Our robotics laboratory studies how a robot arm can handle everyday objects beside people. We need a soft-fingered robotic hand, with four fingers and a thumb, for our existing arm and bench controller.

1. Volume: 5 hands a year. Cost matters moderately; this is a middle-priced research tool.
2. Mounting: arm flange ISO 9409-1-50-4-M6 (63 mm disc, 50 mm bolt circle, 31.5 mm recess, 6 mm dowel).
3. Size: close to an adult right hand. Palm no wider than 120 mm; flange face to longest fingertip no more than 230 mm; mass no more than 350 g.
4. Motion: every finger joint is commanded on its own. A finger curls through at least 175 degrees in all, in about 1 s. With the supply off, the hand opens by itself.
5. Load: 0.1 kg on each fingertip. The thumb and two fingers together hold a 63 mm cup of water weighing 0.3 kg.
6. Fine grip: thumb and index meet pad to pad to pick up light things.
7. Touch: thumb and index tips report how hard and where they are touched, to within 5 mm, and the moment of contact or release.
8. Contact: gripping surfaces are soft.
9. Knocks: the palm takes 100 N near the knuckles, from the front or the side.
10. Supply from the bench controller: 16 air channels, each 0 to 48 kPa, with a relief valve at 52 kPa; tube of 1/16 inch bore and 1/8 inch outside, pushed on with up to 30 N; 5 V at 100 mA; one 20-way ribbon with a connector of 2.54 mm pitch.
11. Service: electronics can be reached with the hand on the arm.
12. Environment: dry laboratory, 15 to 30 °C.

The maker is a small prototype workshop with printers, a mill, a lathe, a laser cutter, rubber casting, sewing and an electronics bench. Outside suppliers cover machining, sheet metal, moulding, circuit boards and catalogue parts.

## Design

## What the fingertip load asks of the knuckle

The worst case for a finger is straight out and level, with 0.1 kg on its pad. From the middle of the knuckle joint to the pad is 82.6 mm, so the load takes 0.98 N × 0.0826 m = 0.081 N m. The finger's own weight adds about 0.01 N m, so a joint must give about 0.09 N m at 48 kPa.

The palm's worst case is the 100 N knock. At 85 mm above the flange it puts 8.5 N m into the flange, and 6.1 N m into the root of the palm, which is 61 mm below the blow.

## Driving fourteen joints inside 350 g

Three joints in each finger and two in the thumb make fourteen, which fits the 16 air channels.

| Choice | Taken | Alternative | Why it loses |
|---|---|---|---|
| Drive | Air in each joint | Geared motors | 0.09 N m at 90 deg/s is 0.14 W a joint, or 2 W for fourteen before losses; the supply gives 0.5 W |
| Finger | Soft joints between stiff bones | One soft tube | 103 mm would flex instead of 46.5 mm, and the joints could not be set separately |
| Chamber | Three thin chambers with slits between | One plain box | For 78 degrees its back, 16 mm from the hinge, must grow 22 mm on a length of 15.5 mm |
| Air path | Tubes looped behind the fingers | Tubes through the joints | Two 5 mm passages through a knuckle take 39 of its 202 square mm of chamber, about a fifth of the torque |

## A joint that bends instead of growing longer

A joint is 15.5 mm long, 21 mm wide and 16 mm deep. Its chambers show 202 square mm to the air. At 0.048 MPa that is 9.7 N, acting about 9.3 mm from the gripping face: 0.09 N m. The swollen section adds a little, and I rate the joint at 0.095 N m.

That lever exists only if the gripping face cannot stretch. A polyester mesh 0.2 mm thick lies on it and serves as the hinge. Its ends lap 2 mm onto the links, of which 1.4 mm lies on plastic. The pull of about 11 N over 27 square mm is 0.4 MPa on the bond.

The slits set the curl. At 8 mm deep they allow about 78 degrees; a finger's last joint has 5.3 mm slits and stops near 44. Both angles are estimates. Two slit depths mean two chamber moulds, but one closing layer serves all joints.

The rubber is platinum-cure silicone, Shore 30A. By estimate, Shore 10A would balloon at 25 to 30 kPa, below the working pressure. The same rubber opens the joint when it is vented, at about 0.06 N m a radian. There are no hinge pins, springs or bearings.

## Fitting the fingers on a 105 mm palm

The finger roots sit on an arc, at least 26 mm apart. A joint swells to about 23 mm wide, so neighbours stay clear. The fingers fan out from there and lean 16 to 24.5 degrees forward. Thumb and index are turned a few degrees toward each other so that their pads meet.

Each digit stands on a base plate with two studs. One stud goes in a hole and the other in a slot, so the sealant cures with the digit in line.

## Silicone that has to stay on PLA

Every joint ends on silicone, which sealant bonds well. Each printed piece of a digit therefore has a 0.6 mm silicone film where a joint meets it, cast on in the mould and locked through holes. The bones also get a 1 mm skin at the sides and back; their gripping face stays bare only at the ends, where the mesh is glued to it. Between the mesh ends the jacket forms a facing 1 mm thick, which stands 0.8 mm proud of them. Without it, the bones would meet people and objects with bare PLA, 19 mm wide. It is cast in one with the jacket, as glue wouldn't hold a loose silicone strip on PLA. The jackets of the bones also form the air passage: the joint's stub enters from the end and the tube from the side. Side ports are raked 25 or 45 degrees toward the back, so that in a fist the tubes pass behind the next finger.

## Two tips that feel

Each sensing tip has three layers:

- an outer 3 × 3 cloth array at 4.5 mm pitch
- a 2 × 3 array on a faceted core inside the pad
- a 10 mm piezo disc on the nail, for contact and release

That is 13 leads a tip. With separate row lines the ribbon would need 26 pins; sharing six row drives between the tips brings it to 20. A small board in the palm carries the dividers and amplifier. It draws 50 mA, plus 30 mA for the rows.

Each sensing tip wears an elastic cover. Plain cloth may grip less well than silicone, so the cover's gripping side is brushed with a thin coat of silicone, as far as the seam.

## Wrist and connections

The neck's foot stands over part of the flange holes at the sides, so two M6 screws hold the adapter, one in front and one behind, with a dowel. In a side knock the disc tips over its edge: 8.5 N m / 31.5 mm = 270 N, or 135 N a screw. In a front knock the front screw does most of the work, 56.5 mm from the rear edge: about 150 N.

The palm's tongue, 41 × 10 mm, stands in the neck and is held by two M3 cross screws. A spline lets it in one way only. With the spline's groove taken off, its section modulus is about 627 cubic mm, so 6.1 N m gives about 10 MPa.

All tubes end at fourteen barbed unions in a rack on the back, shut in by a keeper so that they hold against pushing both ways. The controller's tubes and ribbon are tied to a horn on the adapter.

## Making five a year

Five hands need 70 joints. Hand-cast silicone in small moulds suits that number, and printing needs no tooling.

| Pieces | Material | Process | What it asks of the shape |
|---|---|---|---|
| Adapter, palm, back cover, rack, keeper | PLA | Filament printing | A flat face to print on; holes for M3 inserts in palm, cover and rack |
| Base plates, bones, nail frames | PLA | Filament printing, solid, 0.1 mm layers | Bones lie on the gripping face, so bending runs along the layers |
| Chamber bodies | Silicone | Casting | Open on one side, so the chamber blades draw out |
| Closing layers | Silicone | Casting on the mesh | Mesh ends stay dry for bonding |
| Root seals, jackets, pads | Silicone | Casting on primed pieces; the outer shells of the sensing pads separately | Sockets for the mould's pins |
| Mesh, arrays | Fabric | Cutting | Plain strips and sheets |
| Tip covers | Elastic fabric, with silicone on the gripping side | Cutting, sewing and coating | A blunt tip that fills the cover |
| Touch board | FR4 | Board supplier | Four screw holes |

Screws, inserts, dowel, unions, piezo discs, grommet and connectors are catalogue parts.

## Building and opening it

1. Cast the silicone pieces, close each joint and test it for leaks.
2. Build the sensing tips from the nail outward.
3. Bond each digit in a row, with pegs in sockets, fit its tubes and bond it to the palm.
4. Screw the board into the back cover, pass six tubes through the cover's slot, and screw it to the palm.
5. Fit the unions, keeper and rack, then push on the tubes and plug in the sensors.
6. Screw the adapter to the arm, then set the palm in the neck.

For service, four screws at the back and one in the palm free the cover. It clears the neck by 0.3 mm. First the six tubes that pass through it are pulled off their barbs, and the rack is unscrewed and moved aside with the other tubes still on it. The sensor plugs are pulled and their lacing is cut.

## Check against the brief

| Need | Verdict |
|---|---|
| 5 a year, middle cost | Processes suit the volume; not costed yet: the price of a hand has to be worked out before release |
| Flange | Met: 63 mm disc, 50 mm bolt circle, 31.2 mm pilot for the 31.5 mm recess, and 6 mm dowel |
| Palm 120 mm, length 230 mm | Met: 105 mm, and about 204 mm over the index tip's cover. Above the neck that is 180 mm, close to an adult hand's 190 mm or so; the palm is some 15 mm wider |
| 350 g | About 293 g estimated without the palm's facing and thicker fingers, which may use up the 57 g left: to be worked out along with the joints' depth, and weighed |
| Joints set singly | Met: 14 lines |
| 175 degrees | 75 + 78 + 44 = 197 planned; to be tested |
| Curl in 1 s | 78 degrees at 90 deg/s is 0.87 s; valve and tube flow to be tested |
| Opens when vented | By its own rubber; to be tested against finger weight |
| 0.1 kg on each fingertip | Straight: about 0.09 against 0.095 N m, to be tested. Half curled: missed, as about half the torque is left. The joints need deeper chambers that, half curled at 48 kPa, give more than 0.09 N m plus what the thicker fingers add in weight; the depth has to be worked out |
| 0.3 kg cup | Missed: an estimated 3.6 N of grip against 2.9 N of weight needs friction of 0.8, which leaves nothing in hand against a drop, even with silicone on the covers. The joints must be sized for twice the grip: 2.9 N / 7.2 N = 0.4. Their depth has to be worked out for this too |
| Pad-to-pad grip | Pads meet; about 0.55 N estimated, to be tested |
| Touch | 4.5 mm pitch meets 5 mm within the outer array's 11 mm square; missed at the very end of the tip, which has no array; response to be tested. The outer array needs a further row there, wired to one of the inner array's row leads, a different one in each tip, so that 13 leads and 20 pins still do; how its cloth lies on the rounded end has to be worked out |
| Soft gripping surfaces | Partly missed: fingertips and joints are soft and the bones have silicone facings, but the palm is hard. It needs a silicone facing on the gripping side too, with a hole over its screw, which adds to the 293 g; how it follows the hollow and the thumb's mound, and how it holds on the PLA, has to be worked out |
| 100 N knock | About 10 MPa at the tongue, where PLA bears about 50. Without help from the cross screws, a front knock puts 7.4 N m / 13 mm = 570 N on the rim of the neck's 4.7 mm rear wall, and about 48 MPa into its foot. The wall must be thicker, by a sum that includes the screws; then tongue, wall and screws are to be tested |
| Supply | Met: 48 kPa, 20 pins, and 85 mA with the further touch row: 50 mA for the board, and 5 mA for each of the seven lines then read at once. A 30 N push on a tube gives about 5 MPa at a row of holes in rack or keeper, which PLA bears. The present joints should burst at 69 kPa, above the relief valve's 52 kPa; for the deeper ones this has to be worked out |
| Service on the arm | Met for the touch board; missed for the sensors, which are bonded into the tips. They need a tip that comes off, unless the laboratory, still to be asked, means only the board |
| Environment | Met: PLA softens near 60 °C, well above the room's 30 °C, and silicone bears far more |

The weak spots stay open. Torque falls as a joint curls, and the margin when straight is thin; the deeper joints must mend both. The silicone coat on the covers of thumb and index may wear through to the cloth, which may grip less well; its wear is to be tested, and the covers need a fixing that lets them be changed. The digits are bonded, so a burst joint means cutting sealant; I have yet to ask the laboratory whether such a repair suits it. I will run one of the deeper joints up to 69 kPa on the bench before casting the rest.

The model that follows still has the old joints, arrays and neck wall, bonded sensing tips and a bare palm. The joints and the palm's facing hold up its release, as they decide what the hand can drop and how it touches people. So does the array's extra row, as the brief's 5 mm holds for the end of the tip too. So do the neck's thicker wall, the price, and the laboratory's answer on the sensors, with a tip that comes off if it needs one.

design.py (build123d, millimetres) builds the pieces and their assembly, and ends with product, the parts list, where each made piece names the folder of its shop programs. Its other words: bodies: what moves as one, the first standing still; joins: how the copies of a body hold; joints: a tree, each at 0 in the pose drawn; cables: drawn only; order: each copy with the way it comes from, and how far; show: about six seconds of the product at work; stands: false if it is held, hung or bolted down; mounted: what a wall, door or bench holds; slings: cloth or cord fast to two bodies; part_of: the larger machine; yearly: how many are made in a year; spec: the ratings, loads, sizes and flows of such a product; drives: what moves each axis; tools: tool points with their payload. Part 1 of 2:

FILE: design.py
"""Hybrid soft-fingered hand: fourteen pneumatic silicone joints between printed bones, on an ISO 9409-1 wrist adapter."""
import functools
import itertools
import math

from build123d import *


# Adapter, for the tool flange ISO 9409-1-50-4-M6
DISC_D, DISC_T, FLANGE_SCREW_L = 63, 8, 14
FLANGE_Z = FLANGE_SCREW_L - DISC_T  # the flange face; the screws reach this far into the arm
BOLT_CIRCLE, FLANGE_HOLE = 50, 6.6
SPIGOT_D, SPIGOT_H = 31.5, 3
DOWEL_D, DOWEL_L, DOWEL_ANGLE = 6, 10, 135
NECK_W, NECK_TOP, NECK_FOOT, CROSS_X, CROSS_Z = 45, 24, 2.5, 16.5, 16
NECK_D, CROSS_SEAT_Y = 24, -9
CROSS_SCREWS = [(-CROSS_X, CROSS_Z), (CROSS_X, CROSS_Z)]
TONGUE_W, TONGUE_D, TONGUE_Z = 41, 10, 11
SPLINE_W, SPLINE_H = 5, 2  # a spline in the neck and its groove in the tongue let the hand go on one way only
HORN_W, HORN_T, HORN_Y, TIE_SLOT_W, TIE_SLOT_L = 16, 5, 46, 2, 5  # a cable tie holds the controller's tubes and ribbon to this horn
PLAY, LEAD_IN, BOND_T = 0.3, 0.5, 0.1

# M3 fastenings. All screws take removable thread lock; M3 is tightened to 0.2 N m and M6 to 1.5 N m, which the PLA under their heads bears
M3, M3_CLEAR, M3_COUNTERBORE, M3_COUNTERSINK, M3_HEAD_D, M3_HEAD_H = 3, 3.4, 6.8, 6.72, 5.5, 3
INSERT_D, INSERT_L, BOSS_D = 4, 4, 8.5

# Palm: z, left, right, back, face at the rims, x and y of the ridge, face in the hollow
PALM_ROWS = [
    (20, -28, 27, 9, -4, -12, -4, -4),
    (21, -33, 31, 11.5, -6.5, -13, -6.5, -6.5),
    (24, -37.5, 34, 15, -10.5, -14, -10.5, -10.5),
    (29, -41, 36, 18, -14, -15, -14, -13.5),
    (36, -44.5, 39.5, 18, -15, -18, -16, -13.5),
    (44, -48, 45, 18, -14.5, -23, -18, -12.5),
    (52, -51, 46.5, 18, -14, -27, -19, -12),
    (60, -53.5, 46.5, 18, -14, -29.5, -18.5, -12),
    (68, -56, 47, 18, -14, -31, -17, -12),
    (76, -57.5, 47, 18, -14, -31, -14.5, -12.5),
    (84, -58, 47, 18, -14, -31, -14, -12.5),
    (92, -58, 47, 18, -14, -31, -14, -13),
    (100, -58, 47, 18, -14, -31, -14, -13.5),
    (108, -58, 47, 18, -14, -31, -14, -13.5),
    (116, -58, 47, 18, -14, -31, -14, -13.5),
]
BEVEL_W, BEVEL_D, BACK_BEVEL, HOLLOW_X = 8, 9, 7, 4
# Mound of the thumb: z, left foot, x and y of the shoulder, x and y of the crest, right foot
MOUND_ROWS = [
    (26, 8, 12, -11, 25, -11, 29),
    (30, 2, 7, -23, 27, -23, 33),
    (36, 0, 5, -27, 28, -27, 37),
    (44, -1, 4, -27, 26, -28, 42),
    (52, -2, 7, -23, 23, -27, 45),
    (61, 0, 11, -19.5, 25.5, -23.5, 45),
    (70, 5, 17, -17, 28.5, -20, 45),
    (78, 11, 23, -15, 31.5, -17, 44),
    (87, 22, 29, -11.5, 35, -12.5, 42),
]
MOUND_FOOT_Y = -6
ARC_X, ARC_Z = 34, -42  # centre of the knuckle arc
CROWN = [(-20, 135.5), (-10.5, 144.5), (11.5, 153), (20, 145)]  # y and radius of the knuckle ledge
CORNER_X, CORNER_Z, CORNER_CUT = 47, 103.5, 2.5
RING_X, RING_Z, RING_STEPS = 6, 84, [(26, -11.9), (17, -11.5), (9, -11.1)]  # diameter and y of the dimple's terraces
CENTRE_X, CENTRE_Z, CENTRE_SEAT_Y, CENTRE_COUNTERBORE = -4, 59, -8.5, 8
NOTCH_X, NOTCH_Y, NOTCH_Z, NOTCH_LEAN = 28, -4.5, 50, 12
GROMMET_X, GROMMET_Z, PANEL_T = 36, 46, 1.5
GROMMET_BORE, GROMMET_HOLE, GROMMET_D = 4, 6, 9

# Inside and back of the palm
PARTING_Y, BACK_Y, COVER_WALL = 7, 15, 2.5
ROOM_Y, DEEP_ROOM_Y, ROOM_R, DEEP_ROOM_R = -3, -8.5, 143, 137
HEEL_Z, GUSSET_XS, GUSSET_Y, GUSSET_L = 34.5, (-17, CENTRE_X, 9), 5, 21  # the heel is closed above the tongue, and gussets tie it to the face
ROOM = [(-52, 68), (-47.5, 51), (-40.5, HEEL_Z), (33, HEEL_Z), (43.5, 46)]
DEEP_ROOM = [(-46, 66), (-42, 51), (-34, HEEL_Z), (22.5, HEEL_Z), (22.5, 57), (36, 60)]
LIP_T, LIP_H, RIB_T = 1.4, 1.5, 2.4
COVER_SCREWS = [(-46, 62), (-33, 32), (27, 32), (-9, 92)]
TUBE_SLOT_X, TUBE_SLOT_Z, TUBE_SLOT_L, TUBE_SLOT_W = -18, 72, 40, 9
RACK_X, RACK_Z, RACK_T, RACK_D, RACK_WALL_H = -14, 39, 4, 26, 9
RACK_PITCH, RACK_PORTS, RACK_ROWS, RACK_SCREW_X = 6, 7, (7.5, 13.5), 25
RACK_W, RACK_R = RACK_PORTS * RACK_PITCH + 1.5, 3
KEEPER_T, KEEPER_LAND, KEEPER_SCREW_X = RACK_T, 9, 12  # rack and keeper shut the unions' collars in and cover only their hubs: both barbs stand clear

# Touch board; its x and y are the palm's -x and z
BOARD_X, BOARD_Z, BOARD_Y = 22, 73, 7.4
BOARD_W, BOARD_H, BOARD_T, BOARD_R, BOARD_HOLE, BOARD_EDGE = 38, 44, 1.6, 3, 3.2, 4
SOCKET_AT, SOCKET_TURN = {"index": 17, "thumb": -17}, {"index": 0, "thumb": 180}  # latches away from the header
LACE_Z, LACE_SPAN, LACE_HOLE, LACE_D = {"index": 79, "thumb": 40}, 13, 2, 0.8  # a lacing cord ties the leads down before each plug
SOCKET_W, SOCKET_D, SOCKET_H = 19.5, 4.25, 4.05  # JST GH, 13 ways
PLUG_W, PLUG_D, PLUG_H, PLUG_FLOOR, PLUG_PITCH = 17.5, 2.8, 5.7, 1.6, 1.25  # JST GH, 13 ways
LATCH_W, LATCH_T, LATCH_BARB, LATCH_Z, PLUG_PLAY = 4.8, 0.5, 0.5, 2.6, 0.05
HEADER_AT, HEADER_W, HEADER_D, HEADER_H = -7, 33, 8.9, 9  # box header IEC 60603-13, 20 ways

# Digits: x across, y from the gripping face to the back, z toward the tip
FINGER_W, FINGER_D, BACK_R, FRONT_R, SKIN_T = 21, 16, 5, 0.6, 1
BONE_W, BONE_D = FINGER_W - 2 * SKIN_T, FINGER_D - SKIN_T
PLATE_T, JOINT_L, PROXIMAL_L, MIDDLE_L, TIP_L = 2.6, 15.5, 18.5, 15, 20.5
BONE_END, BONE_FRONT, WEB_T, WEB_Y = 1.4, 1.5, 2, 13
FILM_T = 0.6  # sealant bonds each joint to the PLA: here it is a film of the jacket, cast on the primed bone and keyed through it
KEY_D, KEY_X, KEY_Y, FRONT_KEY_Y = 2.5, 6.2, 10, 2.6
# Two sockets in each end plate: the mould's pins hold the printed piece by them, and then they take the pegs of a joint
PEG_X, PEG_Y, PEG_D, PEG_L, PEG_PLAY, PIN_SHOULDER_D = 7, 2.1, 2, 1.8, 0.2, 3
PEGS = [(-PEG_X, PEG_Y), (PEG_X, PEG_Y)]
STUD_D, STUD_L, STUD_X, STUD_Y = 3, 3, 6.5, 11  # two studs set each base plate on the palm
STUDS = [(-STUD_X, STUD_Y), (STUD_X, STUD_Y)]
SEAL_W, SEAL_R = 2, 1.4

# Pneumatic joints of platinum-cure silicone, Shore 30A. Air curls a joint, and its own rubber opens it (0.06 N m a radian)
LAYER_T, CHANNEL_H = 4, 1.5
RIM_Y = 3.2  # the actuator's rim is bonded on a ledge of the closing layer and round its raised middle
SLIT_DEPTH, DIP_SLIT_DEPTH = 8, 5.3  # the slits set the free curl at the working pressure: 78 degrees, and 44 at a finger's last joint
CHAMBERS, CHAMBER_T, SLIT_W, END_WALL, SIDE_WALL = 3, 1.8, 1, 1.2, 1
CHAMBER_PITCH = (JOINT_L - 2 * END_WALL - CHAMBER_T) / (CHAMBERS - 1)
CHAMBER_AT = [(k - (CHAMBERS - 1) / 2) * CHAMBER_PITCH for k in range(CHAMBERS)]
# The closing layer is cast on sheer polyester mesh, which keeps the gripping side from stretching, and so is the hinge; its ends are bonded onto the printed pieces (11 N on 27 square mm)
MESH_T, MESH_LAP = 0.2, 2
FACING_T = 1  # each jacket also covers its bone's gripping face between the mesh ends, and stands proud of them
STUB_Y, STUB_D, STUB_BORE, STUB_L = 8.3, 5, 2.8, 5  # the bore, like each side port, grips its tube by an eighth
STUB_HOLE, INLET_DEPTH = STUB_D + 2 * FILM_T, END_WALL + CHAMBER_T / 2
# Held straight, a joint gives 0.095 N m at the working 48 kPa and 0.11 N m at the relief valve's 52 kPa (23 wide, 20 deep); half curled, it has half of that left.
# Free, it swells to 23 by 23 at 48 kPa and to 23 by 24 at 52 kPa, and runs away only above 69 kPa, its burst pressure
AIR_BAR, RATED_TORQUE, PEAK_TORQUE = 0.48, 0.095, 0.11
TRAVEL = {"MCP": 75, "PIP": 78, "DIP": 44, "IP": 78}  # degrees, set by each line's pressure; the thumb's are taken from the fingers'
JOINT_SPEED = 90
TIP_PAYLOAD, KNOCK, TUBE_PUSH = 0.1, 100, 30  # kg on each fingertip (a cup of water in three), N on the palm, N to push a tube on

# Silicone tubes of 1/16 by 1/8 inch, pushed into stub or port with sealant, and their barbs
TUBE_D, TUBE_BORE = 3.2, 1.6
BARB_L, BARB_CREST, HUB, AIR_BORE, UNION_COLLAR_D, UNION_COLLAR_T = 5, 2.2, 4, 1.1, 5.5, 1
PORT_DROP, PORT_REACH = 7.5, 16  # from a bone's outer end to its side port, and from the stub's axis to the port's mouth
PORT_RAKE = {PROXIMAL_L: 25, MIDDLE_L: 45}  # degrees toward the back, so that in a fist each tube passes behind the next finger
CONE_D, CONE_TIP_D, CONE_L = 8.4, 4.4, 10  # the cone round a port starts under the skin

# Fingertip
NAIL_Y, NAIL_PLATE, NAIL_BACK, NAIL_R, PAD_R, DOME_Z, APEX_Y = 6, 2, 15.5, 8, 2.5, 11.5, 6
CLOTH_T, COVER_T, COVER_Z = 0.3, 1, 3.8
SHELL_R, BLUNT_Z, BLUNT_FULL = 2, 16, 2.4  # a sensing tip is blunter than a plain one, and fills its cover
SEAM_Y, SEAM_W, SEAM_H, SEAM_FOOT = 5.5, 0.8, 0.8, 8  # the cloth's fold round the end of a tip cover
SENSOR_Z, PIEZO_D, PIEZO_T, CERAMIC_D = 10.3, 10, 0.3, 7
OUTER_STRIP, MIDDLE_STRIP, STRIP_GAP = 2, 2.45, 2.5  # cells of 4 and 6 square mm
OUTER_PITCH, MIDDLE_PITCH = OUTER_STRIP + STRIP_GAP, MIDDLE_STRIP + STRIP_GAP
OUTER_SHEET, OUTER_STRIP_L = 12, 13.5
# The outer array is bonded flush into a flat pocket of the pad's shell; the rows' leads run in a groove under each side of it
POCKET_W, POCKET_DEPTH, GROOVE_W, GROOVE_DEPTH = OUTER_STRIP_L + PLAY, 3 * CLOTH_T, 1.8, 1
CORE_L, ARCH_Y, ARCH_FLAT, ARCH_R, ARCH_ANGLE, ARCH_LEG, ARCH_STRIP_AT = 11.4, 2.7, 3.5, 1.5, 35, 3.9, 2
MIDDLE_SHEET_L, MIDDLE_STRIP_L = 9, 11
LEAD_D, LEAD_SLOT_W, LEAD_SLOT_H, LEAD_ROOM_W = 0.8, 7, 1.8, 9.4  # wire of AWG 30, potted in the slot with sealant
LANE_X, LANE_Y, GALLERY_D, GALLERY_H = 6.9, 4.4, 1.7, 1.3  # ways in the pad's shell for the middle array's leads
TWIN_X, TWIN_Z = 2, 8.2  # the piezo disc's twin lead is soldered on first and cast in
NAIL_KEY_D, NAIL_KEY_X, NAIL_KEY_Y, NAIL_KEY_LEAN = 2, 7, 8.5, 45
CORE_Z = SENSOR_Z - CORE_L / 2

# Seats on the knuckle arc: angle, radius, spread, twist, forward lean
SEAT_Y = -10
FINGERS = {
    "index": (-1.2, 146, 7.5, -6.5, 23),
    "middle": (-12.7, 144.5, -8.5, -7, 23),
    "ring": (-23.4, 148, -21, -5.5, 16),
    "little": (-33.7, 146.5, -32, -7.5, 24.5),
}
THUMB_AT, THUMB_YAW, THUMB_DROOP, THUMB_ROLL = (16, -26, 47.5), 2, 1, 2  # thumb and index are turned some degrees toward each other, so that their sensing pads meet
SENSING = ("index", "thumb")

BELOW = (Align.CENTER, Align.CENTER, Align.MAX)
ABOVE = (Align.CENTER, Align.CENTER, Align.MIN)
OUT_OF_FACE, OUT_OF_BACK = Rot(90, 0, 0), Rot(-90, 0, 0)
STUB_ROOT = Pos(0, STUB_Y, -JOINT_L / 2)
PIEZO_AT = Pos(0, NAIL_Y, SENSOR_Z) * OUT_OF_FACE


def facing(y):
    """A plane across the palm at y: its x and y are the hand's x and z, and it looks out of the palm's face."""
    return Plane.XZ.offset(-y)


def chain(seat, names):
    """The frames of a digit: its seat, the middle of each joint, and the foot of the link beyond each."""
    joints, links, foot = [], [], seat * Pos(0, 0, PLATE_T)
    for _, length in zip(names, (PROXIMAL_L, MIDDLE_L, TIP_L)):
        joints.append(foot * Pos(0, 0, JOINT_L / 2))
        links.append(foot * Pos(0, 0, JOINT_L))
        foot = links[-1] * Pos(0, 0, length)
    return {"seat": seat, "joints": joints, "links": links, "names": names}


def finger_seat(angle, radius, spread, twist, lean):
    return Pos(ARC_X, SEAT_Y, ARC_Z) * Rot(0, angle, 0) * Pos(0, 0, radius) * Rot(0, spread - angle, 0) * Rot(0, 0, twist) * Rot(lean, 0, 0)


DIGITS = {name: chain(finger_seat(*row), ("MCP", "PIP", "DIP")) for name, row in FINGERS.items()}
DIGITS["thumb"] = chain(Pos(THUMB_AT) * Rot(0, 0, THUMB_YAW) * Rot(90 + THUMB_DROOP, 0, 0) * Rot(0, 0, 180 + THUMB_ROLL), ("MCP", "IP"))
BOARD = Location(Plane((BOARD_X, BOARD_Y, BOARD_Z), x_dir=(-1, 0, 0), z_dir=(0, 1, 0)))
BOARD_HOLES = [(sx * (BOARD_W / 2 - BOARD_EDGE), sy * (BOARD_H / 2 - BOARD_EDGE)) for sx in (-1, 1) for sy in (-1, 1)]
BOARD_POSTS = [(BOARD_X - x, BOARD_Z + y) for x, y in BOARD_HOLES]
RACK_SCREWS = [(RACK_X + side * RACK_SCREW_X, RACK_Z + RACK_WALL_H / 2) for side in (-1, 1)]
RACK_HOLES = [((k - (RACK_PORTS - 1) / 2) * RACK_PITCH, y) for y in RACK_ROWS for k in range(RACK_PORTS)]
KEEPER_SCREWS = [(side * KEEPER_SCREW_X, RACK_D - KEEPER_LAND / 2) for side in (-1, 1)]
KEEPER_Z = RACK_T + UNION_COLLAR_T


# ---- Sections

def finger_section(inset=0.0, front=0.0, back=None):
    """The digit's outline, drawn in by inset at the sides and back, from y = front to y = back."""
    with BuildSketch() as outline:
        Rectangle(FINGER_W - 2 * inset, FINGER_D - inset, align=(Align.CENTER, Align.MIN))
        fillet(outline.vertices().group_by(Axis.Y)[-1], BACK_R - inset)
        if not inset:
            fillet(outline.vertices().group_by(Axis.Y)[0], FRONT_R)
        if front:
            split(bisect_by=facing(front), keep=Keep.BOTTOM)
        if back:
            split(bisect_by=facing(back), keep=Keep.TOP)
    return outline.sketch


def rounded_section(z, half, front, back, front_r, back_r):
    with BuildSketch(Plane.XY.offset(z)) as outline:
        with Locations((0, front)):
            Rectangle(2 * half, back - front, align=(Align.CENTER, Align.MIN))
        fillet(outline.vertices().group_by(Axis.Y)[0], front_r)
        fillet(outline.vertices().group_by(Axis.Y)[-1], back_r)
    return outline.sketch


def dome(foot, waist, top, full=2.0):
    """A digit's end: it runs from the section foot to the section waist and closes at the height top; full is 2 for an ellipse, more for a blunter end."""
    z, half, front, back, *radii = waist
    sections = []
    for angle in (0, 12, 24, 36, 48, 60, 72, 83):
        rise, size = (f(math.radians(angle)) ** (2 / full) for f in (math.sin, math.cos))
        blend, round_r = math.sin(math.radians(angle)) ** 2, 0.45 * (back - front)
        sections.append(rounded_section(z + (top - z) * rise, half * size, APEX_Y + (front - APEX_Y) * size, APEX_Y + (back - APEX_Y) * size,
                                        *((r + (round_r - r) * blend) * size for r in radii)))
    with BuildPart() as end:
        loft(sections)
        loft([rounded_section(*foot), sections[0]], ruled=True)
    return end.part


def flowing(points, z):
    """A smooth curve at height z that follows a polygon; a point with a third number is a corner eased over that length."""
    poles = []
    for before, p, after in zip([points[0], *points], points, [*points[1:], points[-1]]):
        here = Vector(p[0], p[1], z)
        if len(p) > 2:
            ease = [here + (Vector(q[0], q[1], z) - here).normalized() * p[2] for q in (before, after)]
            poles += [ease[0], here, ease[1]]
        else:
            poles.append(here)
    spans = len(poles) - 2
    return Edge.make_bspline(poles, [0, 0, *range(spans + 1), spans, spans], 2)


def palm_section(z, left, right, back, rim, ridge_x, ridge_y, hollow):
    slim = min(1, (back - rim) / 32)
    wide, deep, rear = BEVEL_W * slim, BEVEL_D * slim, BACK_BEVEL * slim
    side = (rim + deep + back - rear) / 2
    face = [(right, side), (right, rim + deep, 2 * slim), (right - wide, rim, 2 * slim), (HOLLOW_X + 8, hollow), (HOLLOW_X - 6, hollow),
            (ridge_x + 7, hollow), (ridge_x, ridge_y), (ridge_x - 6, rim), (left + wide, rim, 2.5 * slim), (left, rim + deep, 3 * slim), (left, side)]
    behind = [(left, side), (left, back - rear, 2 * slim), (left + rear, back, slim), (right - rear, back, slim), (right, back - rear, 2 * slim), (right, side)]
    return Face(Wire([flowing(face, z), flowing(behind, z)]))


def mound_section(z, left, shoulder_x, shoulder_y, crest_x, crest_y, right):
    feet = (left, MOUND_FOOT_Y), (right, MOUND_FOOT_Y)
    return Face(Wire([flowing([feet[0], (shoulder_x, shoulder_y), (crest_x, crest_y, 2), feet[1]], z), Edge.make_line((*feet[1], z), (*feet[0], z))]))


def room_outline(points, radius, inset=0.0):
    """The palm's room, seen from its face: a polygon under the knuckle arc."""
    with BuildSketch() as outline:
        Polygon(*points, (points[-1][0], 120), (points[0][0], 120), align=None)
        with Locations((ARC_X, ARC_Z)):
            Circle(radius, mode=Mode.INTERSECT)
        fillet(outline.vertices(), 3)
        if inset:
            offset(amount=-inset)
    return outline.sketch


def arch(inner, outer):
    """The band of the middle array, between two distances from the pad's core; with no inner distance, all down to the nail."""
    def side(d, way):
        centre = Vector(way * ARCH_FLAT / 2, ARCH_Y + ARCH_R)
        on_bend = [centre + Vector(0, -ARCH_R - d).rotate(Axis.Z, way * ARCH_ANGLE * k / 2) for k in range(3)]
        return on_bend, on_bend[-1] + Vector(way * ARCH_LEG, 0).rotate(Axis.Z, way * ARCH_ANGLE)

    with BuildSketch() as band:
        with BuildLine():
            for d in (outer,) if inner is None else (outer, inner):
                Line(side(d, -1)[0][0], side(d, 1)[0][0])
                for way in (-1, 1):
                    bend, end = side(d, way)
                    ThreePointArc(*bend)
                    Line(bend[-1], end)
            ends = [side(outer, way)[1] for way in (-1, 1)]
            if inner is None:
                Polyline(ends[0], (ends[0].X, NAIL_Y), (ends[1].X, NAIL_Y), ends[1])
            else:
                for way, end in zip((-1, 1), ends):
                    Line(end, side(inner, way)[1])
        make_face()
    return band.sketch


# ---- Wrist and palm

def make_adapter():
    with BuildPart() as adapter:
        Cylinder(DISC_D / 2, DISC_T, align=ABOVE)
        chamfer(adapter.edges().filter_by(GeomType.CIRCLE), LEAD_IN)
        with BuildSketch(Plane.XY.offset(DISC_T)):
            Rectangle(NECK_W, NECK_D)
        extrude(amount=NECK_TOP - DISC_T)
        chamfer(adapter.edges().filter_by_position(Axis.Z, DISC_T, DISC_T).filter_by(GeomType.LINE), NECK_FOOT)
        with BuildSketch(Plane.XY.offset(NECK_TOP)):  # socket for the palm's tongue
            with Locations((0, PARTING_Y - TONGUE_D / 2 + PLAY / 2)):
                Rectangle(TONGUE_W + 2 * PLAY, TONGUE_D + PLAY)
            with Locations((0, PARTING_Y - TONGUE_D)):
                Rectangle(SPLINE_W, 2 * SPLINE_H, mode=Mode.SUBTRACT)
        extrude(amount=TONGUE_Z - 1 - NECK_TOP, mode=Mode.SUBTRACT)
        chamfer(adapter.faces().sort_by(Axis.Z)[-1].edges(), LEAD_IN)
        with BuildSketch(Plane.XY.offset(DISC_T)) as horn:
            with Locations((0, HORN_Y)):
                Rectangle(HORN_W, HORN_Y - BOLT_CIRCLE / 2, align=(Align.CENTER, Align.MAX))
            fillet(horn.vertices().group_by(Axis.Y)[-1], 3)
            with Locations((0, HORN_Y - TIE_SLOT_L - 1)), GridLocations(HORN_W / 2, 0, 2, 1):
                SlotOverall(TIE_SLOT_L, TIE_SLOT_W, rotation=90, mode=Mode.SUBTRACT)
        extrude(amount=-HORN_T)
        with PolarLocations(BOLT_CIRCLE / 2, 2, start_angle=90):
            Cylinder(FLANGE_HOLE / 2, DISC_T, align=ABOVE, mode=Mode.SUBTRACT)
        with PolarLocations(BOLT_CIRCLE / 2, 1, start_angle=DOWEL_ANGLE):
            Cylinder((DOWEL_D + PLAY) / 2, DOWEL_L / 2, align=ABOVE, mode=Mode.SUBTRACT)
        Cylinder((SPIGOT_D - PLAY) / 2, SPIGOT_H, align=BELOW)  # pilot in the flange's recess
        chamfer(adapter.edges().group_by(Axis.Z)[0], LEAD_IN)
        with Locations(facing(-NECK_D / 2)), Locations(*CROSS_SCREWS):  # the screws draw the tongue against the socket's front wall
            CounterBoreHole(M3_CLEAR / 2, M3_COUNTERBORE / 2, NECK_D / 2 + CROSS_SEAT_Y, NECK_D)
    return adapter.part


@functools.cache
def palm_form():
    """The outer form that the palm and its cover are cut from."""
    with BuildPart() as form:
        loft([palm_section(*row) for row in PALM_ROWS])
        with BuildSketch(Plane.YZ.offset(ARC_X)) as crown:
            Polygon(*[(y, ARC_Z + r) for y, r in CROWN], (CROWN[-1][0], 160), (CROWN[0][0], 160), align=None)
            fillet(crown.vertices().filter_by(lambda v: CROWN[0][0] < v.X < CROWN[-1][0]), 4)
        revolve(axis=Axis((ARC_X, 0, ARC_Z), (0, 1, 0)), mode=Mode.SUBTRACT)
        with Locations(Pos(CORNER_X, SEAT_Y, CORNER_Z) * Rot(20, 0, 0) * Rot(0, 45, 0) * Pos(0, 0, -CORNER_CUT)):
            Box(30, 70, 15, align=ABOVE, mode=Mode.SUBTRACT)
        with Locations((0, 0, NECK_TOP)):  # shoulder that stands on the neck
            Box(NECK_W + 2 * PLAY, 2 * NECK_D, 10, align=BELOW, mode=Mode.SUBTRACT)
    return form.part


def palm_room():
    with BuildPart() as room:
        for outline, y in ((room_outline(ROOM, ROOM_R), ROOM_Y), (room_outline(DEEP_ROOM, DEEP_ROOM_R), DEEP_ROOM_Y)):
            extrude(facing(BACK_Y) * outline, BACK_Y - y, dir=(0, -1, 0))
        with Locations(facing(BACK_Y)), Locations(*COVER_SCREWS, (CENTRE_X, CENTRE_Z)):
            Hole(BOSS_D / 2)
        with Locations(facing(DEEP_ROOM_Y)), Locations((CENTRE_X, CENTRE_Z)):  # foot of the centre post, and its rib to the heel
            Cone(BOSS_D / 2, BOSS_D / 2 + 4, 4, align=BELOW, mode=Mode.SUBTRACT)
            Box(RIB_T, CENTRE_Z, ROOM_Y - DEEP_ROOM_Y, align=(Align.CENTER, Align.MAX, Align.MAX), mode=Mode.SUBTRACT)
        with BuildSketch(*[Plane.YZ.offset(x) for x in GUSSET_XS]):
            Polygon((DEEP_ROOM_Y, HEEL_Z), (GUSSET_Y, HEEL_Z), (DEEP_ROOM_Y, HEEL_Z + GUSSET_L), align=None)
        extrude(amount=RIB_T / 2, both=True, mode=Mode.SUBTRACT)
    return room.part


def make_palm():
    with BuildPart() as palm:
        add(palm_form())
        split(bisect_by=facing(PARTING_Y), keep=Keep.TOP)
        loft([mound_section(*row) for row in MOUND_ROWS])
        for name, digit in DIGITS.items():  # a flat seat under each digit, with room for the sealant
            middle = digit["seat"] * Pos(0, FINGER_D / 2, -BOND_T)
            with BuildSketch(Plane(middle)) as seat:
                RectangleRounded(FINGER_W + SEAL_W, FINGER_D + SEAL_W, 2)
            extrude(seat.sketch, -(10 if name == "thumb" else 4), taper=0 if name == "thumb" else 15)
            with Locations(middle):
                Box(FINGER_W + 6, FINGER_D + 6, 10, align=ABOVE, mode=Mode.SUBTRACT)
        split(bisect_by=facing(PARTING_Y), keep=Keep.TOP)
        with BuildSketch(facing(NOTCH_Y)):  # notch beside the thumb
            with Locations(Pos(NOTCH_X, NOTCH_Z) * Rot(0, 0, NOTCH_LEAN)):
                RectangleRounded(40, 40, 2, align=(Align.MIN, Align.MAX))
        extrude(amount=30, mode=Mode.SUBTRACT)
        for d, y in RING_STEPS:
            with Locations(facing(y)), Locations((RING_X, RING_Z)):
                Cylinder(d / 2, 3, align=ABOVE, mode=Mode.SUBTRACT)
        add(palm_room(), mode=Mode.SUBTRACT)
        with Locations(facing(PARTING_Y)), Locations(*COVER_SCREWS):
            Cylinder(INSERT_D / 2, INSERT_L + 3, align=ABOVE, mode=Mode.SUBTRACT)
        with Locations(facing(-20)), Locations((CENTRE_X, CENTRE_Z)):
            CounterBoreHole(M3_CLEAR / 2, CENTRE_COUNTERBORE / 2, 20 + CENTRE_SEAT_Y, 30)
        with Locations(facing(NOTCH_Y)), Locations((GROMMET_X, GROMMET_Z)):
            Hole(GROMMET_HOLE / 2, PANEL_T)
        for name, digit in DIGITS.items():  # a way for each root joint's stub and tube, and a hole and a slot for its base plate's studs
            with Locations(digit["seat"] * Pos(0, STUB_Y, 0)):
                Cylinder(STUB_D / 2 + 0.5, 20 if name == "thumb" else 13, align=BELOW, mode=Mode.SUBTRACT)
            with BuildSketch(Plane(digit["seat"])):
                with Locations(STUDS[0]):
                    Circle((STUD_D + PLAY) / 2)
                with Locations(STUDS[1]):
                    SlotCenterToCenter(2 * PLAY, STUD_D + PLAY)
            extrude(amount=-STUD_L - LEAD_IN, mode=Mode.SUBTRACT)
        with BuildPart() as tongue:
            with Locations((0, PARTING_Y - TONGUE_D / 2, TONGUE_Z)):
                Box(TONGUE_W, TONGUE_D, NECK_TOP + 1 - TONGUE_Z, align=ABOVE)
            with Locations((0, PARTING_Y - TONGUE_D, TONGUE_Z)):
                Box(SPLINE_W + 2 * PLAY, 2 * (SPLINE_H + PLAY), NECK_TOP + 1 - TONGUE_Z, align=ABOVE, mode=Mode.SUBTRACT)
            chamfer(tongue.faces().sort_by(Axis.Z)[0].edges(), LEAD_IN)
            with Locations(facing(PARTING_Y)), Locations(*CROSS_SCREWS):
                Cylinder(M3_CLEAR / 2, TONGUE_D, align=ABOVE, mode=Mode.SUBTRACT)
                Cylinder(INSERT_D / 2, INSERT_L, align=ABOVE, mode=Mode.SUBTRACT)
    return palm.part


def make_back_cover():
    inner_y = BACK_Y - COVER_WALL
    with BuildPart() as cover:
        add(palm_form())
        split(bisect_by=facing(PARTING_Y), keep=Keep.BOTTOM)
        split(bisect_by=facing(BACK_Y), keep=Keep.TOP)
        with Locations((0, 0, NECK_TOP + PLAY)):  # clear of the neck, so that the cover comes off with the hand on the arm
            Box(NECK_W + 2 * PLAY, 2 * NECK_D, 10, align=BELOW, mode=Mode.SUBTRACT)
        extrude(facing(PARTING_Y) * room_outline(ROOM, ROOM_R, PLAY), LIP_H, dir=(0, -1, 0))
        extrude(facing(inner_y) * room_outline(ROOM, ROOM_R, PLAY + LIP_T), inner_y, dir=(0, -1, 0), mode=Mode.SUBTRACT)
        with Locations(facing(PARTING_Y)):
            with Locations(*COVER_SCREWS):
                Cylinder(BOSS_D, LIP_H, align=ABOVE, mode=Mode.SUBTRACT)
            with Locations(*COVER_SCREWS, (CENTRE_X, CENTRE_Z), *RACK_SCREWS):
                Cylinder(BOSS_D / 2, inner_y - PARTING_Y, align=BELOW)
            with Locations((CENTRE_X, CENTRE_Z)):
                Cylinder(INSERT_D / 2, INSERT_L + 2, align=BELOW, mode=Mode.SUBTRACT)
        with Locations(facing(BOARD_Y + BOARD_T)), Locations(*BOARD_POSTS):
            Cylinder(INSERT_D / 2 + 2, inner_y - BOARD_Y - BOARD_T, align=BELOW)
            Cylinder(INSERT_D / 2, INSERT_L + 0.6, align=BELOW, mode=Mode.SUBTRACT)
        with Locations(facing(BACK_Y)):
            with Locations(*COVER_SCREWS):
                Cone(M3_COUNTERSINK / 2, M3 / 2, (M3_COUNTERSINK - M3) / 2, align=ABOVE, mode=Mode.SUBTRACT)
                Cylinder(M3_CLEAR / 2, BACK_Y - PARTING_Y, align=ABOVE, mode=Mode.SUBTRACT)
            with Locations(*RACK_SCREWS):
                Cylinder(INSERT_D / 2, BACK_Y - PARTING_Y, align=ABOVE, mode=Mode.SUBTRACT)
        with BuildSketch(facing(BACK_Y)):
            with Locations((TUBE_SLOT_X, TUBE_SLOT_Z)):
                SlotOverall(TUBE_SLOT_L, TUBE_SLOT_W)
            for name in SENSING:  # a window for each plug, with room to press its latch
                with Locations(Pos(BOARD_X, BOARD_Z + SOCKET_AT[name]) * Rot(0, 0, SOCKET_TURN[name]) * Pos(0, 1)):
                    RectangleRounded(SOCKET_W + 1.5, SOCKET_D + 3.75, 1)
                with Locations((BOARD_X, LACE_Z[name])), GridLocations(LACE_SPAN, 0, 2, 1):
                    Circle(LACE_HOLE / 2)
            with Locations((BOARD_X, BOARD_Z + HEADER_AT)):
                RectangleRounded(HEADER_W + 1.5, HEADER_D + 1.5, 1)
        extrude(amount=COVER_WALL, mode=Mode.SUBTRACT)
    return cover.part


def shelf_outline(start):
    """The rack's shelf, from y = start to its outer edge."""
    with BuildSketch() as shelf:
        with Locations((0, start)):
            Rectangle(RACK_W, RACK_D - start, align=(Align.CENTER, Align.MIN))
        fillet(shelf.vertices().group_by(Axis.Y)[-1], RACK_R)
    return shelf.sketch


def make_tube_rack():
    with BuildPart() as rack:
        extrude(shelf_outline(0), RACK_T)
        extrude(shelf_outline(RACK_D - KEEPER_LAND), KEEPER_Z)
        with BuildSketch(facing(0)) as wall:
            Rectangle(2 * RACK_SCREW_X + RACK_WALL_H - 1, RACK_WALL_H, align=(Align.CENTER, Align.MIN))
            fillet(wall.vertices().group_by(Axis.Y)[-1], 2)
            with Locations((-RACK_SCREW_X, RACK_WALL_H / 2), (RACK_SCREW_X, RACK_WALL_H / 2)):
                Circle(M3_CLEAR / 2, mode=Mode.SUBTRACT)
        extrude(amount=-RACK_T)
        with Locations(*RACK_HOLES):
            Hole((HUB + PLAY) / 2)
        with Locations(*KEEPER_SCREWS):
            Hole(INSERT_D / 2)
    return rack.part


def make_union_keeper():
    with BuildPart() as keeper:
        extrude(shelf_outline(RACK_T + PLAY / 2), KEEPER_T)
        with Locations(*RACK_HOLES):
            Hole((HUB + PLAY) / 2)
        with Locations(*KEEPER_SCREWS):
            Hole(M3_CLEAR / 2)
    return keeper.part


def make_touch_board():
    with BuildPart() as board:
        with BuildSketch():
            RectangleRounded(BOARD_W, BOARD_H, BOARD_R)
            with Locations(*BOARD_HOLES):
                Circle(BOARD_HOLE / 2, mode=Mode.SUBTRACT)
        extrude(amount=BOARD_T)
    return board.part


# ---- Joints

def chamber_room():
    """Three chambers and the channel that links them."""
    with BuildPart() as room:
        for z in CHAMBER_AT:
            extrude(Pos(0, 0, z) * finger_section(SIDE_WALL, RIM_Y), CHAMBER_T / 2, both=True)
        extrude(finger_section(SIDE_WALL, RIM_Y, LAYER_T + CHANNEL_H), CHAMBER_AT[-1], both=True)
    return room.part


def actuator_form(slit_depth):
    with BuildPart() as form:
        extrude(finger_section(front=RIM_Y), JOINT_L / 2, both=True)
        with BuildSketch(Plane.YZ):  # slits, with round roots
            with Locations(*[(FINGER_D, z + CHAMBER_PITCH / 2) for z in CHAMBER_AT[:-1]]):
                SlotOverall(2 * slit_depth, SLIT_W)
        extrude(amount=FINGER_W, both=True, mode=Mode.SUBTRACT)
        with Locations(STUB_ROOT):
            Cylinder(STUB_D / 2, STUB_L, align=BELOW)
    return form.part


def make_actuator(slit_depth):
    with BuildPart() as actuator:
        add(actuator_form(slit_depth))
        add(chamber_room(), mode=Mode.SUBTRACT)
        with Locations(STUB_ROOT * Pos(0, 0, INLET_DEPTH)):
            Cylinder(STUB_BORE / 2, INLET_DEPTH + STUB_L, align=BELOW, mode=Mode.SUBTRACT)
    return actuator.part


def make_straight_actuator():
    return make_actuator(SLIT_DEPTH)


def make_straight_dip_actuator():
    return make_actuator(DIP_SLIT_DEPTH)


def make_straight_closing_layer():
    with BuildPart() as layer:
        extrude(finger_section(back=RIM_Y), JOINT_L / 2, both=True)
        with Locations(*PEGS):
            Cylinder(PEG_D / 2, JOINT_L + 2 * PEG_L)
        ends = layer.edges().group_by(Axis.Z)
        chamfer(ends[0] + ends[-1], PLAY)
        with BuildSketch(facing(RIM_Y)):  # the raised middle sets the actuator, and doubles the seam round a corner
            Rectangle(FINGER_W - 2 * (SIDE_WALL + BOND_T), JOINT_L - 2 * (END_WALL + BOND_T))
        extrude(amount=RIM_Y - LAYER_T)
        chamfer(layer.faces().sort_by(Axis.Y)[-1].edges(), PLAY)
    return layer.part


def make_limiter_mesh():
    return make_cloth(BONE_W, JOINT_L + 2 * MESH_LAP, MESH_T)


# ---- Bones

def side_port(length):
    """The mouth of the port in a bone's jacket, z outward."""
    return Pos(0, STUB_Y, length - PORT_DROP) * Rot(0, 0, -PORT_RAKE[length]) * Rot(0, -90, 0) * Pos(0, 0, PORT_REACH)


def peg_sockets(z, outward):
    """The two sockets in the end face at z, which looks up (1) or down (-1): wide through the film, narrow through the end plate."""
    with BuildPart() as sockets:
        with Locations(*PEGS), Locations(Pos(0, 0, z) * Rot(90 - 90 * outward, 0, 0)):
            Cylinder(PIN_SHOULDER_D / 2, FILM_T, align=BELOW)
            Cylinder((PEG_D + PEG_PLAY) / 2, FILM_T + BONE_END, align=BELOW)
    return sockets.part


def make_base_plate():
    with BuildPart() as plate:
        extrude(finger_section(SKIN_T), PLATE_T - FILM_T)
        with Locations((0, STUB_Y)):
            Hole(STUB_HOLE / 2)
        with Locations(Pos(0, FRONT_KEY_Y) * Rot(180, 0, 0)):  # keys the seal to the plate
            CounterSinkHole(KEY_D / 2, KEY_D / 2 + 0.35, PLATE_T, 90)
        add(peg_sockets(PLATE_T, 1), mode=Mode.SUBTRACT)
        with Locations(*STUDS):
            Cylinder(STUD_D / 2, STUD_L, align=BELOW)
        chamfer(plate.edges().group_by(Axis.Z)[0], LEAD_IN)
    return plate.part


def make_root_seal():
    with BuildPart() as seal:
        with BuildSketch() as outline:
            Rectangle(BONE_W + 2 * SEAL_W, BONE_D + SEAL_W, align=(Align.CENTER, Align.MIN))
            fillet(outline.vertices().group_by(Axis.Y)[0], FRONT_R)
            fillet(outline.vertices().group_by(Axis.Y)[-1], BACK_R + SKIN_T)
        extrude(amount=SEAL_R)
        loft([seal.faces().sort_by(Axis.Z)[-1], Pos(0, 0, PLATE_T) * finger_section().face()], ruled=True)
        add([make_base_plate(), peg_sockets(PLATE_T, 1)], mode=Mode.SUBTRACT)
        with Locations((0, STUB_Y)):
            Hole(STUB_D / 2)
    return seal.part


def make_bone(length):
    """Two end plates on a front wall, with a web between them."""
    with BuildPart() as bone:
        extrude(Pos(0, 0, FILM_T) * finger_section(SKIN_T), length - 2 * FILM_T)
        between = length - 2 * (FILM_T + BONE_END)
        with Locations((0, BONE_FRONT, length / 2)):
            Box(FINGER_W, FINGER_D, between, align=(Align.CENTER, Align.MIN, Align.CENTER), mode=Mode.SUBTRACT)
            Box(WEB_T, WEB_Y - BONE_FRONT, between, align=(Align.CENTER, Align.MIN, Align.CENTER))
        with Locations((-KEY_X, KEY_Y), (KEY_X, KEY_Y)):
            Hole(KEY_D / 2)
        add([peg_sockets(0, -1), peg_sockets(length, 1)], mode=Mode.SUBTRACT)
        with Locations((0, STUB_Y, length)):
            Cylinder(STUB_HOLE / 2, PORT_DROP + TUBE_D, align=BELOW, mode=Mode.SUBTRACT)
        with Locations((0, STUB_Y, length - FILM_T - BONE_END)):
            Box(WEB_T, FINGER_D, PORT_DROP + TUBE_D - FILM_T - BONE_END, align=(Align.CENTER, Align.MIN, Align.MAX), mode=Mode.SUBTRACT)
    return bone.part


def stub_socket(length):
    """The socket for a joint's stub, and the bore under it."""
    with BuildPart() as socket:
        with Locations((0, STUB_Y, length)):
            Cylinder(STUB_D / 2, STUB_L, align=BELOW)
            Cylinder(STUB_BORE / 2 + PLAY, PORT_DROP + STUB_BORE / 2 + PLAY, align=BELOW)
    return socket.part


def tube_socket(length):
    with BuildPart() as socket:
        with Locations(side_port(length)):
            Cylinder(STUB_BORE / 2, PORT_REACH, align=BELOW)
    return socket.part


def jacket_form(length):
    with BuildPart() as form:
        extrude(finger_section(), length)
        with Locations((0, -FACING_T, length / 2)):  # the facing, joined to the skin at both sides
            Box(FINGER_W - FRONT_R, FACING_T + SKIN_T, length - 2 * (MESH_LAP + PLAY), align=(Align.CENTER, Align.MIN, Align.CENTER))
        with Locations(side_port(length)):
            Cone(CONE_D / 2, CONE_TIP_D / 2, CONE_L, align=BELOW)
    return form.part


def make_jacket(length):
    with BuildPart() as jacket:
        add(jacket_form(length))
        add([make_bone(length), stub_socket(length), tube_socket(length), peg_sockets(0, -1), peg_sockets(length, 1)], mode=Mode.SUBTRACT)
    return jacket.part


def make_proximal_bone():
    return make_bone(PROXIMAL_L)


def make_middle_bone():
    return make_bone(MIDDLE_L)


def make_proximal_jacket():
    return make_jacket(PROXIMAL_L)


def make_middle_jacket():
    return make_jacket(MIDDLE_L)


# ---- Fingertips

@functools.cache
def tip_form():
    return dome((0, FINGER_W / 2, 0, FINGER_D, FRONT_R, BACK_R), (DOME_Z, FINGER_W / 2, 0, NAIL_BACK, PAD_R, NAIL_R), TIP_L)


@functools.cache
def sensing_form(out=0.0, start=0.0):
    """The skin of a sensing tip from the height start up, or what lies so far outside it."""
    foot, waist = (0, FINGER_W / 2, -POCKET_DEPTH, FINGER_D, SHELL_R, BACK_R), (BLUNT_Z, FINGER_W / 2, -POCKET_DEPTH, NAIL_BACK, PAD_R, NAIL_R)
    foot = [low + (high - low) * start / BLUNT_Z for low, high in zip(foot, waist)]
    grown = [(z, half + out, front - out, back + out, front_r + out, back_r + out) for z, half, front, back, front_r, back_r in (foot, waist)]
    return dome(*grown, TIP_L + out, BLUNT_FULL)


def cover_form(out):
    """The inside of a tip cover, or what lies so far outside it."""
    crest = section(sensing_form(out + SEAM_H, COVER_Z), facing(SEAM_Y), mode=Mode.PRIVATE)
    foot = scale(crest, 0.8, about=(0, SEAM_Y, COVER_Z), mode=Mode.PRIVATE)
    with BuildPart() as form:
        loft([Pos(0, y, 0) * outline for y, outline in ((-SEAM_FOOT / 2, foot), (-SEAM_W / 2, crest), (SEAM_W / 2, crest), (SEAM_FOOT / 2, foot))], ruled=True)
        add(sensing_form(out, COVER_Z))
    return form.part


def nail_keys():
    """Holes through the nail frame that lock the silicone to it."""
    with BuildPart() as keys:
        for side in (-1, 1):
            with Locations(Pos(side * NAIL_KEY_X, NAIL_KEY_Y, FILM_T) * Rot(NAIL_KEY_LEAN, 0, 0)):
                Cylinder(NAIL_KEY_D / 2, 2 * NAIL_KEY_Y)
        split(bisect_by=facing(NAIL_Y), keep=Keep.BOTTOM)
        split(bisect_by=Plane.XY.offset(FILM_T))
        with Locations((0, FRONT_KEY_Y, FILM_T)):
            Cylinder(NAIL_KEY_D / 2, NAIL_PLATE - FILM_T, align=ABOVE)
    return keys.part


def make_nail(form):
    with BuildPart() as nail:
        add(form)
        split(bisect_by=facing(NAIL_Y), keep=Keep.BOTTOM)
        split(bisect_by=Plane.XY.offset(FILM_T))
        with BuildSketch(Plane.XY.offset(FILM_T)):
            Rectangle(BONE_W, NAIL_Y, align=(Align.CENTER, Align.MIN))
        extrude(amount=NAIL_PLATE - FILM_T)
        add([nail_keys(), peg_sockets(0, -1)], mode=Mode.SUBTRACT)
    return nail.part


def make_nail_frame():
    return make_nail(tip_form())


def make_sensor_nail_frame():
    with BuildPart() as nail:
        add(make_nail(sensing_form()))
        with Locations((0, NAIL_Y, NAIL_PLATE)):  # way for the leads
            Box(LEAD_SLOT_W, FINGER_D, LEAD_SLOT_H, align=(Align.CENTER, Align.MIN, Align.MIN), mode=Mode.SUBTRACT)
    return nail.part


def make_pad(form):
    with BuildPart() as pad:
        add(form)
        with Locations((0, NAIL_Y, FILM_T)):
            Box(2 * FINGER_W, FINGER_D, 2 * TIP_L, align=(Align.CENTER, Align.MIN, Align.MIN), mode=Mode.SUBTRACT)
        with Locations((0, 0, FILM_T)):
            Box(BONE_W, 2 * NAIL_Y, NAIL_PLATE - FILM_T, align=ABOVE, mode=Mode.SUBTRACT)
        add(nail_keys())
        add(peg_sockets(0, -1), mode=Mode.SUBTRACT)
    return pad.part


def make_fingertip_pad():
    return make_pad(tip_form())


def lead_room():
    """Under the arrays: it gathers their leads and takes them to the nail's slot."""
    with BuildPart() as room:
        with Locations((0, 0, NAIL_PLATE)):
            Box(LEAD_ROOM_W, 2 * NAIL_Y, CORE_Z - NAIL_PLATE, align=ABOVE)
            Box(POCKET_W, 2 * GROOVE_DEPTH, CORE_Z - NAIL_PLATE, align=ABOVE)
    return room.part


def twin_lead(end_y):
    """The piezo disc's two wires in their bed of sealant: down the nail's face, and out along the roof of its slot as far as end_y."""
    corner = (TWIN_X, NAIL_Y - PIEZO_T - LEAD_D, NAIL_PLATE + LEAD_SLOT_H - LEAD_D)
    with BuildPart() as lead:
        with Locations(corner):
            Box(2 * LEAD_D, NAIL_Y - corner[1], TWIN_Z - corner[2], align=(Align.CENTER, Align.MIN, Align.MIN))
            Box(2 * LEAD_D, end_y - corner[1], LEAD_D, align=(Align.CENTER, Align.MIN, Align.MIN))
    return lead.part


def shell_room():
    """The hollow of the pad's shell: core and middle array, a lane for a lead on each side, and a gallery at the foot that leads them to the room."""
    with BuildPart() as room:
        extrude(arch(None, 3 * CLOTH_T), CORE_Z + CORE_L, dir=(0, 0, 1))
        extrude(arch(None, GALLERY_D), CORE_Z + GALLERY_H, dir=(0, 0, 1))
        with Locations((0, LANE_Y)):
            Box(2 * LANE_X, NAIL_Y - LANE_Y, SENSOR_Z + (MIDDLE_PITCH + MIDDLE_STRIP) / 2, align=(Align.CENTER, Align.MIN, Align.MIN))
    return room.part


def array_pocket():
    """The outer array's seat: its walls set the rows' ends and the columns' upper ends, and it is open at the foot for the leads."""
    with BuildPart() as pocket:
        with BuildSketch(facing(0)):
            Rectangle(POCKET_W, SENSOR_Z + POCKET_W / 2, align=(Align.CENTER, Align.MIN))
        extrude(amount=2 * POCKET_DEPTH)
        with BuildSketch(facing(0)), GridLocations(POCKET_W - GROOVE_W, 0, 2, 1):
            Rectangle(GROOVE_W, SENSOR_Z + OUTER_PITCH + OUTER_STRIP / 2, align=(Align.CENTER, Align.MIN))
        extrude(amount=-GROOVE_DEPTH)
    return pocket.part


def make_sensor_pad_core():
    """The first pour: the foot of the pad, and the arch over the piezo disc that the middle array lies on."""
    with BuildPart() as core:
        add(make_pad(sensing_form()))
        split(bisect_by=facing(0), keep=Keep.BOTTOM)
        with Locations((0, NAIL_Y, CORE_Z)):
            Box(2 * FINGER_W, FINGER_D, TIP_L, align=(Align.CENTER, Align.MAX, Align.MIN), mode=Mode.SUBTRACT)
        extrude(Pos(0, 0, CORE_Z) * arch(None, 0), CORE_L, dir=(0, 0, 1))
        with Locations(PIEZO_AT):
            add(make_piezo_disc(), mode=Mode.SUBTRACT)
        add([lead_room(), twin_lead(FINGER_D)], mode=Mode.SUBTRACT)
    return core.part


def make_sensor_pad_shell():
    """The second casting, bonded over the middle array with fresh silicone."""
    with BuildPart() as shell:
        add(sensing_form(0, CORE_Z))
        split(bisect_by=facing(NAIL_Y), keep=Keep.TOP)
        add([shell_room(), array_pocket()], mode=Mode.SUBTRACT)
    return shell.part


def make_tip_cover():
    with BuildPart() as cover:
        add(cover_form(COVER_T))
        add(cover_form(0), mode=Mode.SUBTRACT)
    return cover.part


def make_cloth(width, length, thickness=CLOTH_T):
    with BuildPart() as cloth:
        with BuildSketch():
            Rectangle(width, length)
        extrude(amount=thickness)
    return cloth.part


def make_outer_electrode():
    return make_cloth(OUTER_STRIP, OUTER_STRIP_L)


def make_outer_piezoresistive_sheet():
    return make_cloth(OUTER_SHEET, OUTER_SHEET)


def make_middle_electrode():
    return make_cloth(MIDDLE_STRIP, MIDDLE_STRIP_L)


def make_middle_piezoresistive_sheet():
    with BuildPart() as sheet:
        extrude(arch(CLOTH_T, 2 * CLOTH_T), MIDDLE_SHEET_L / 2, both=True)
    return sheet.part


def make_arched_electrode():
    with BuildPart() as strip:
        extrude(arch(2 * CLOTH_T, 3 * CLOTH_T), MIDDLE_STRIP / 2, both=True)
    return strip.part


# ---- Bought parts

def make_cap_screw(length):
    with BuildPart() as screw:
        Cylinder(M3_HEAD_D / 2, M3_HEAD_H, align=ABOVE)
        Cylinder(M3 / 2, length, align=BELOW)
        chamfer(screw.edges().group_by(Axis.Z)[0] + screw.edges().group_by(Axis.Z)[-1], 0.3)
        with BuildSketch(Plane.XY.offset(M3_HEAD_H)):
            RegularPolygon(1.25, 6, major_radius=False)
        extrude(amount=-1.6, mode=Mode.SUBTRACT)
    return screw.part

def make_cover_screw():  # ISO 10642 M3x12
    with BuildPart() as screw:
        Cylinder(M3 / 2, 12, align=BELOW)
        chamfer(screw.edges().group_by(Axis.Z)[0], 0.3)
        Cone(M3 / 2, M3_COUNTERSINK / 2, (M3_COUNTERSINK - M3) / 2, align=BELOW)
        with BuildSketch():
            RegularPolygon(1, 6, major_radius=False)
        extrude(amount=-1.1, mode=Mode.SUBTRACT)
    return screw.part


def make_flange_screw():  # ISO 7380 M6
    with BuildPart() as screw:
        with BuildSketch(Plane.XZ):
            with BuildLine():
                Polyline((2.5, 3.3), (0, 3.3), (0, -FLANGE_SCREW_L), (2.4, -FLANGE_SCREW_L), (3, 0.6 - FLANGE_SCREW_L), (3, 0), (5.25, 0), (5.25, 0.5))
                RadiusArc((5.25, 0.5), (2.5, 3.3), -5)
            make_face()
        revolve(axis=Axis.Z)
        with BuildSketch(Plane.XY.offset(3.3)):
            RegularPolygon(2, 6, major_radius=False)
        extrude(amount=-2.1, mode=Mode.SUBTRACT)
    return screw.part


def make_insert():
    with BuildPart() as insert:
        Cylinder(INSERT_D / 2, INSERT_L, align=BELOW)
        Hole(M3 / 2)
    return insert.part


def make_dowel():
    with BuildPart() as dowel:
        Cylinder(DOWEL_D / 2, DOWEL_L, align=ABOVE)
        chamfer(dowel.edges().filter_by(GeomType.CIRCLE), 0.6)
    return dowel.part


def barb(stem, crest, length):
    """A hose barb on z = 0, pointing up."""
    with BuildPart() as spigot:
        with BuildSketch(Plane.XZ):
            Polygon((0, 0), (stem / 2, 0), (stem / 2, length / 2), (crest / 2, length / 2), (stem / 2 - 0.05, length), (0, length), align=None)
        revolve(axis=Axis.Z)
    return spigot.part


def make_barbed_union():
    with BuildPart() as union:
        Cylinder(UNION_COLLAR_D / 2, UNION_COLLAR_T, align=ABOVE)
        with Locations((0, 0, -RACK_T)):
            Cylinder(HUB / 2, RACK_T + UNION_COLLAR_T + KEEPER_T, align=ABOVE)
        ends = union.edges().group_by(Axis.Z)
        chamfer(ends[0] + ends[-1], LEAD_IN)
        with Locations(Pos(0, 0, UNION_COLLAR_T + KEEPER_T), Pos(0, 0, -RACK_T) * Rot(180, 0, 0)):
            add(barb(TUBE_BORE, BARB_CREST, BARB_L))
        Hole(AIR_BORE / 2)
    return union.part


def make_grommet():
    with BuildPart() as grommet:
        with BuildSketch(Plane.XZ) as half:
            with Locations((GROMMET_BORE / 2, -PANEL_T / 2)):
                Rectangle((GROMMET_D - GROMMET_BORE) / 2, 3 * PANEL_T, align=(Align.MIN, Align.CENTER))
            fillet(half.vertices(), 0.6)
            with Locations((GROMMET_HOLE / 2, 0)):
                Rectangle(3, PANEL_T, align=(Align.MIN, Align.MAX), mode=Mode.SUBTRACT)
        revolve(axis=Axis.Z)
    return grommet.part


def make_piezo_disc():
    with BuildPart() as disc:
        Cylinder(PIEZO_D / 2, PIEZO_T / 2, align=ABOVE)
        Cylinder(CERAMIC_D / 2, PIEZO_T, align=ABOVE)
    return disc.part


def make_sensor_socket():
    with BuildPart() as socket:
        Box(SOCKET_W, SOCKET_D, SOCKET_H, align=ABOVE)
        with Locations((0, 0, PLUG_FLOOR)):
            Box(PLUG_W + 2 * PLUG_PLAY, PLUG_D + 2 * PLUG_PLAY, SOCKET_H, align=ABOVE, mode=Mode.SUBTRACT)
        with BuildSketch(Plane.YZ):  # ramp that the plug's latch drops behind
            Polygon((SOCKET_D / 2, LATCH_Z), (SOCKET_D / 2 + LATCH_BARB, LATCH_Z), (SOCKET_D / 2, SOCKET_H), align=None)
        extrude(amount=LATCH_W / 2, both=True)
    return socket.part


def make_sensor_plug():
    hook_y, hook_z = SOCKET_D / 2 + PLUG_PLAY, LATCH_Z - PLUG_FLOOR - PLUG_PLAY
    arm_y = hook_y + LATCH_BARB
    with BuildPart() as plug:
        Box(PLUG_W, PLUG_D, PLUG_H, align=ABOVE)
        with BuildSketch(Plane.YZ):
            Polygon((0, PLUG_H), (0, PLUG_H - LATCH_T), (arm_y, PLUG_H - LATCH_T), (arm_y, hook_z), (hook_y, hook_z), (arm_y, 0), (arm_y + LATCH_T, 0), (arm_y + LATCH_T, PLUG_H), align=None)
        extrude(amount=LATCH_W / 2, both=True)
    return plug.part


def make_controller_header():
    with BuildPart() as header:
        Box(HEADER_W, HEADER_D, HEADER_H, align=ABOVE)
        with Locations((0, 0, 2.5)):
            Box(HEADER_W - 2.2, HEADER_D - 2.4, HEADER_H, align=ABOVE, mode=Mode.SUBTRACT)
            with Locations((0, -HEADER_D / 2)):
                Box(4.2, 3, HEADER_H, align=ABOVE, mode=Mode.SUBTRACT)
            with GridLocations(2.54, 2.54, 10, 2):
                Box(0.64, 0.64, 6, align=ABOVE)
    return header.part


# ---- Places

HAND = Pos(0, 0, FLANGE_Z)
JOINTS = [(name, k) for name, digit in DIGITS.items() for k in range(len(digit["joints"]))]
BONES = [(name, k) for name, k in JOINTS if k < len(DIGITS[name]["joints"]) - 1]
ACTUATORS = {"Straight actuator": [(name, k) for name, k in JOINTS if DIGITS[name]["names"][k] != "DIP"],
             "Straight DIP actuator": [(name, k) for name, k in JOINTS if DIGITS[name]["names"][k] == "DIP"]}
PLAIN = [name for name in DIGITS if name not in SENSING]


def link(name, k):
    return HAND * DIGITS[name]["links"][k]


def on_joints(joints, place=Pos()):
    return [HAND * DIGITS[name]["joints"][k] * place for name, k in joints]


def on_tips(names, *places):
    return [link(name, -1) * place for name in names for place in places]


def across(y, spots, way):
    return [HAND * Pos(x, y, z) * way for x, z in spots]


def facet(way):
    """The middle of a facet of the pad's core: -1, 0 or 1."""
    bend = Pos(way * ARCH_FLAT / 2, ARCH_Y + ARCH_R, SENSOR_Z) * Rot(0, 0, way * ARCH_ANGLE)
    return bend * Pos(way * ARCH_STRIP_AT, -ARCH_R, 0) * OUT_OF_FACE


OUTER_ROWS = [Pos(0, 0, SENSOR_Z + k * OUTER_PITCH) * OUT_OF_FACE * Rot(0, 0, 90) for k in (-1, 0, 1)]
OUTER_COLUMNS = [Pos(k * OUTER_PITCH, -2 * CLOTH_T, SENSOR_Z) * OUT_OF_FACE for k in (-1, 0, 1)]
RACK = HAND * Pos(RACK_X, BACK_Y, RACK_Z)
SOCKETS = [HAND * BOARD * Pos(0, SOCKET_AT[name], BOARD_T) * Rot(0, 0, SOCKET_TURN[name]) for name in SENSING]
INSERTS = {"palm": across(PARTING_Y, COVER_SCREWS + CROSS_SCREWS, OUT_OF_BACK),
           "inside": across(PARTING_Y, [(CENTRE_X, CENTRE_Z)], OUT_OF_FACE) + across(BOARD_Y + BOARD_T, BOARD_POSTS, OUT_OF_FACE),
           "outside": across(BACK_Y, RACK_SCREWS, OUT_OF_BACK),
           "rack": [RACK * Pos(x, y, KEEPER_Z) for x, y in KEEPER_SCREWS]}


def copies(piece, places):
    return [place * piece for place in places]


if __name__ == "__main__":
    assembly = Compound(children=[
        HAND * make_adapter(),  # Adapter-1
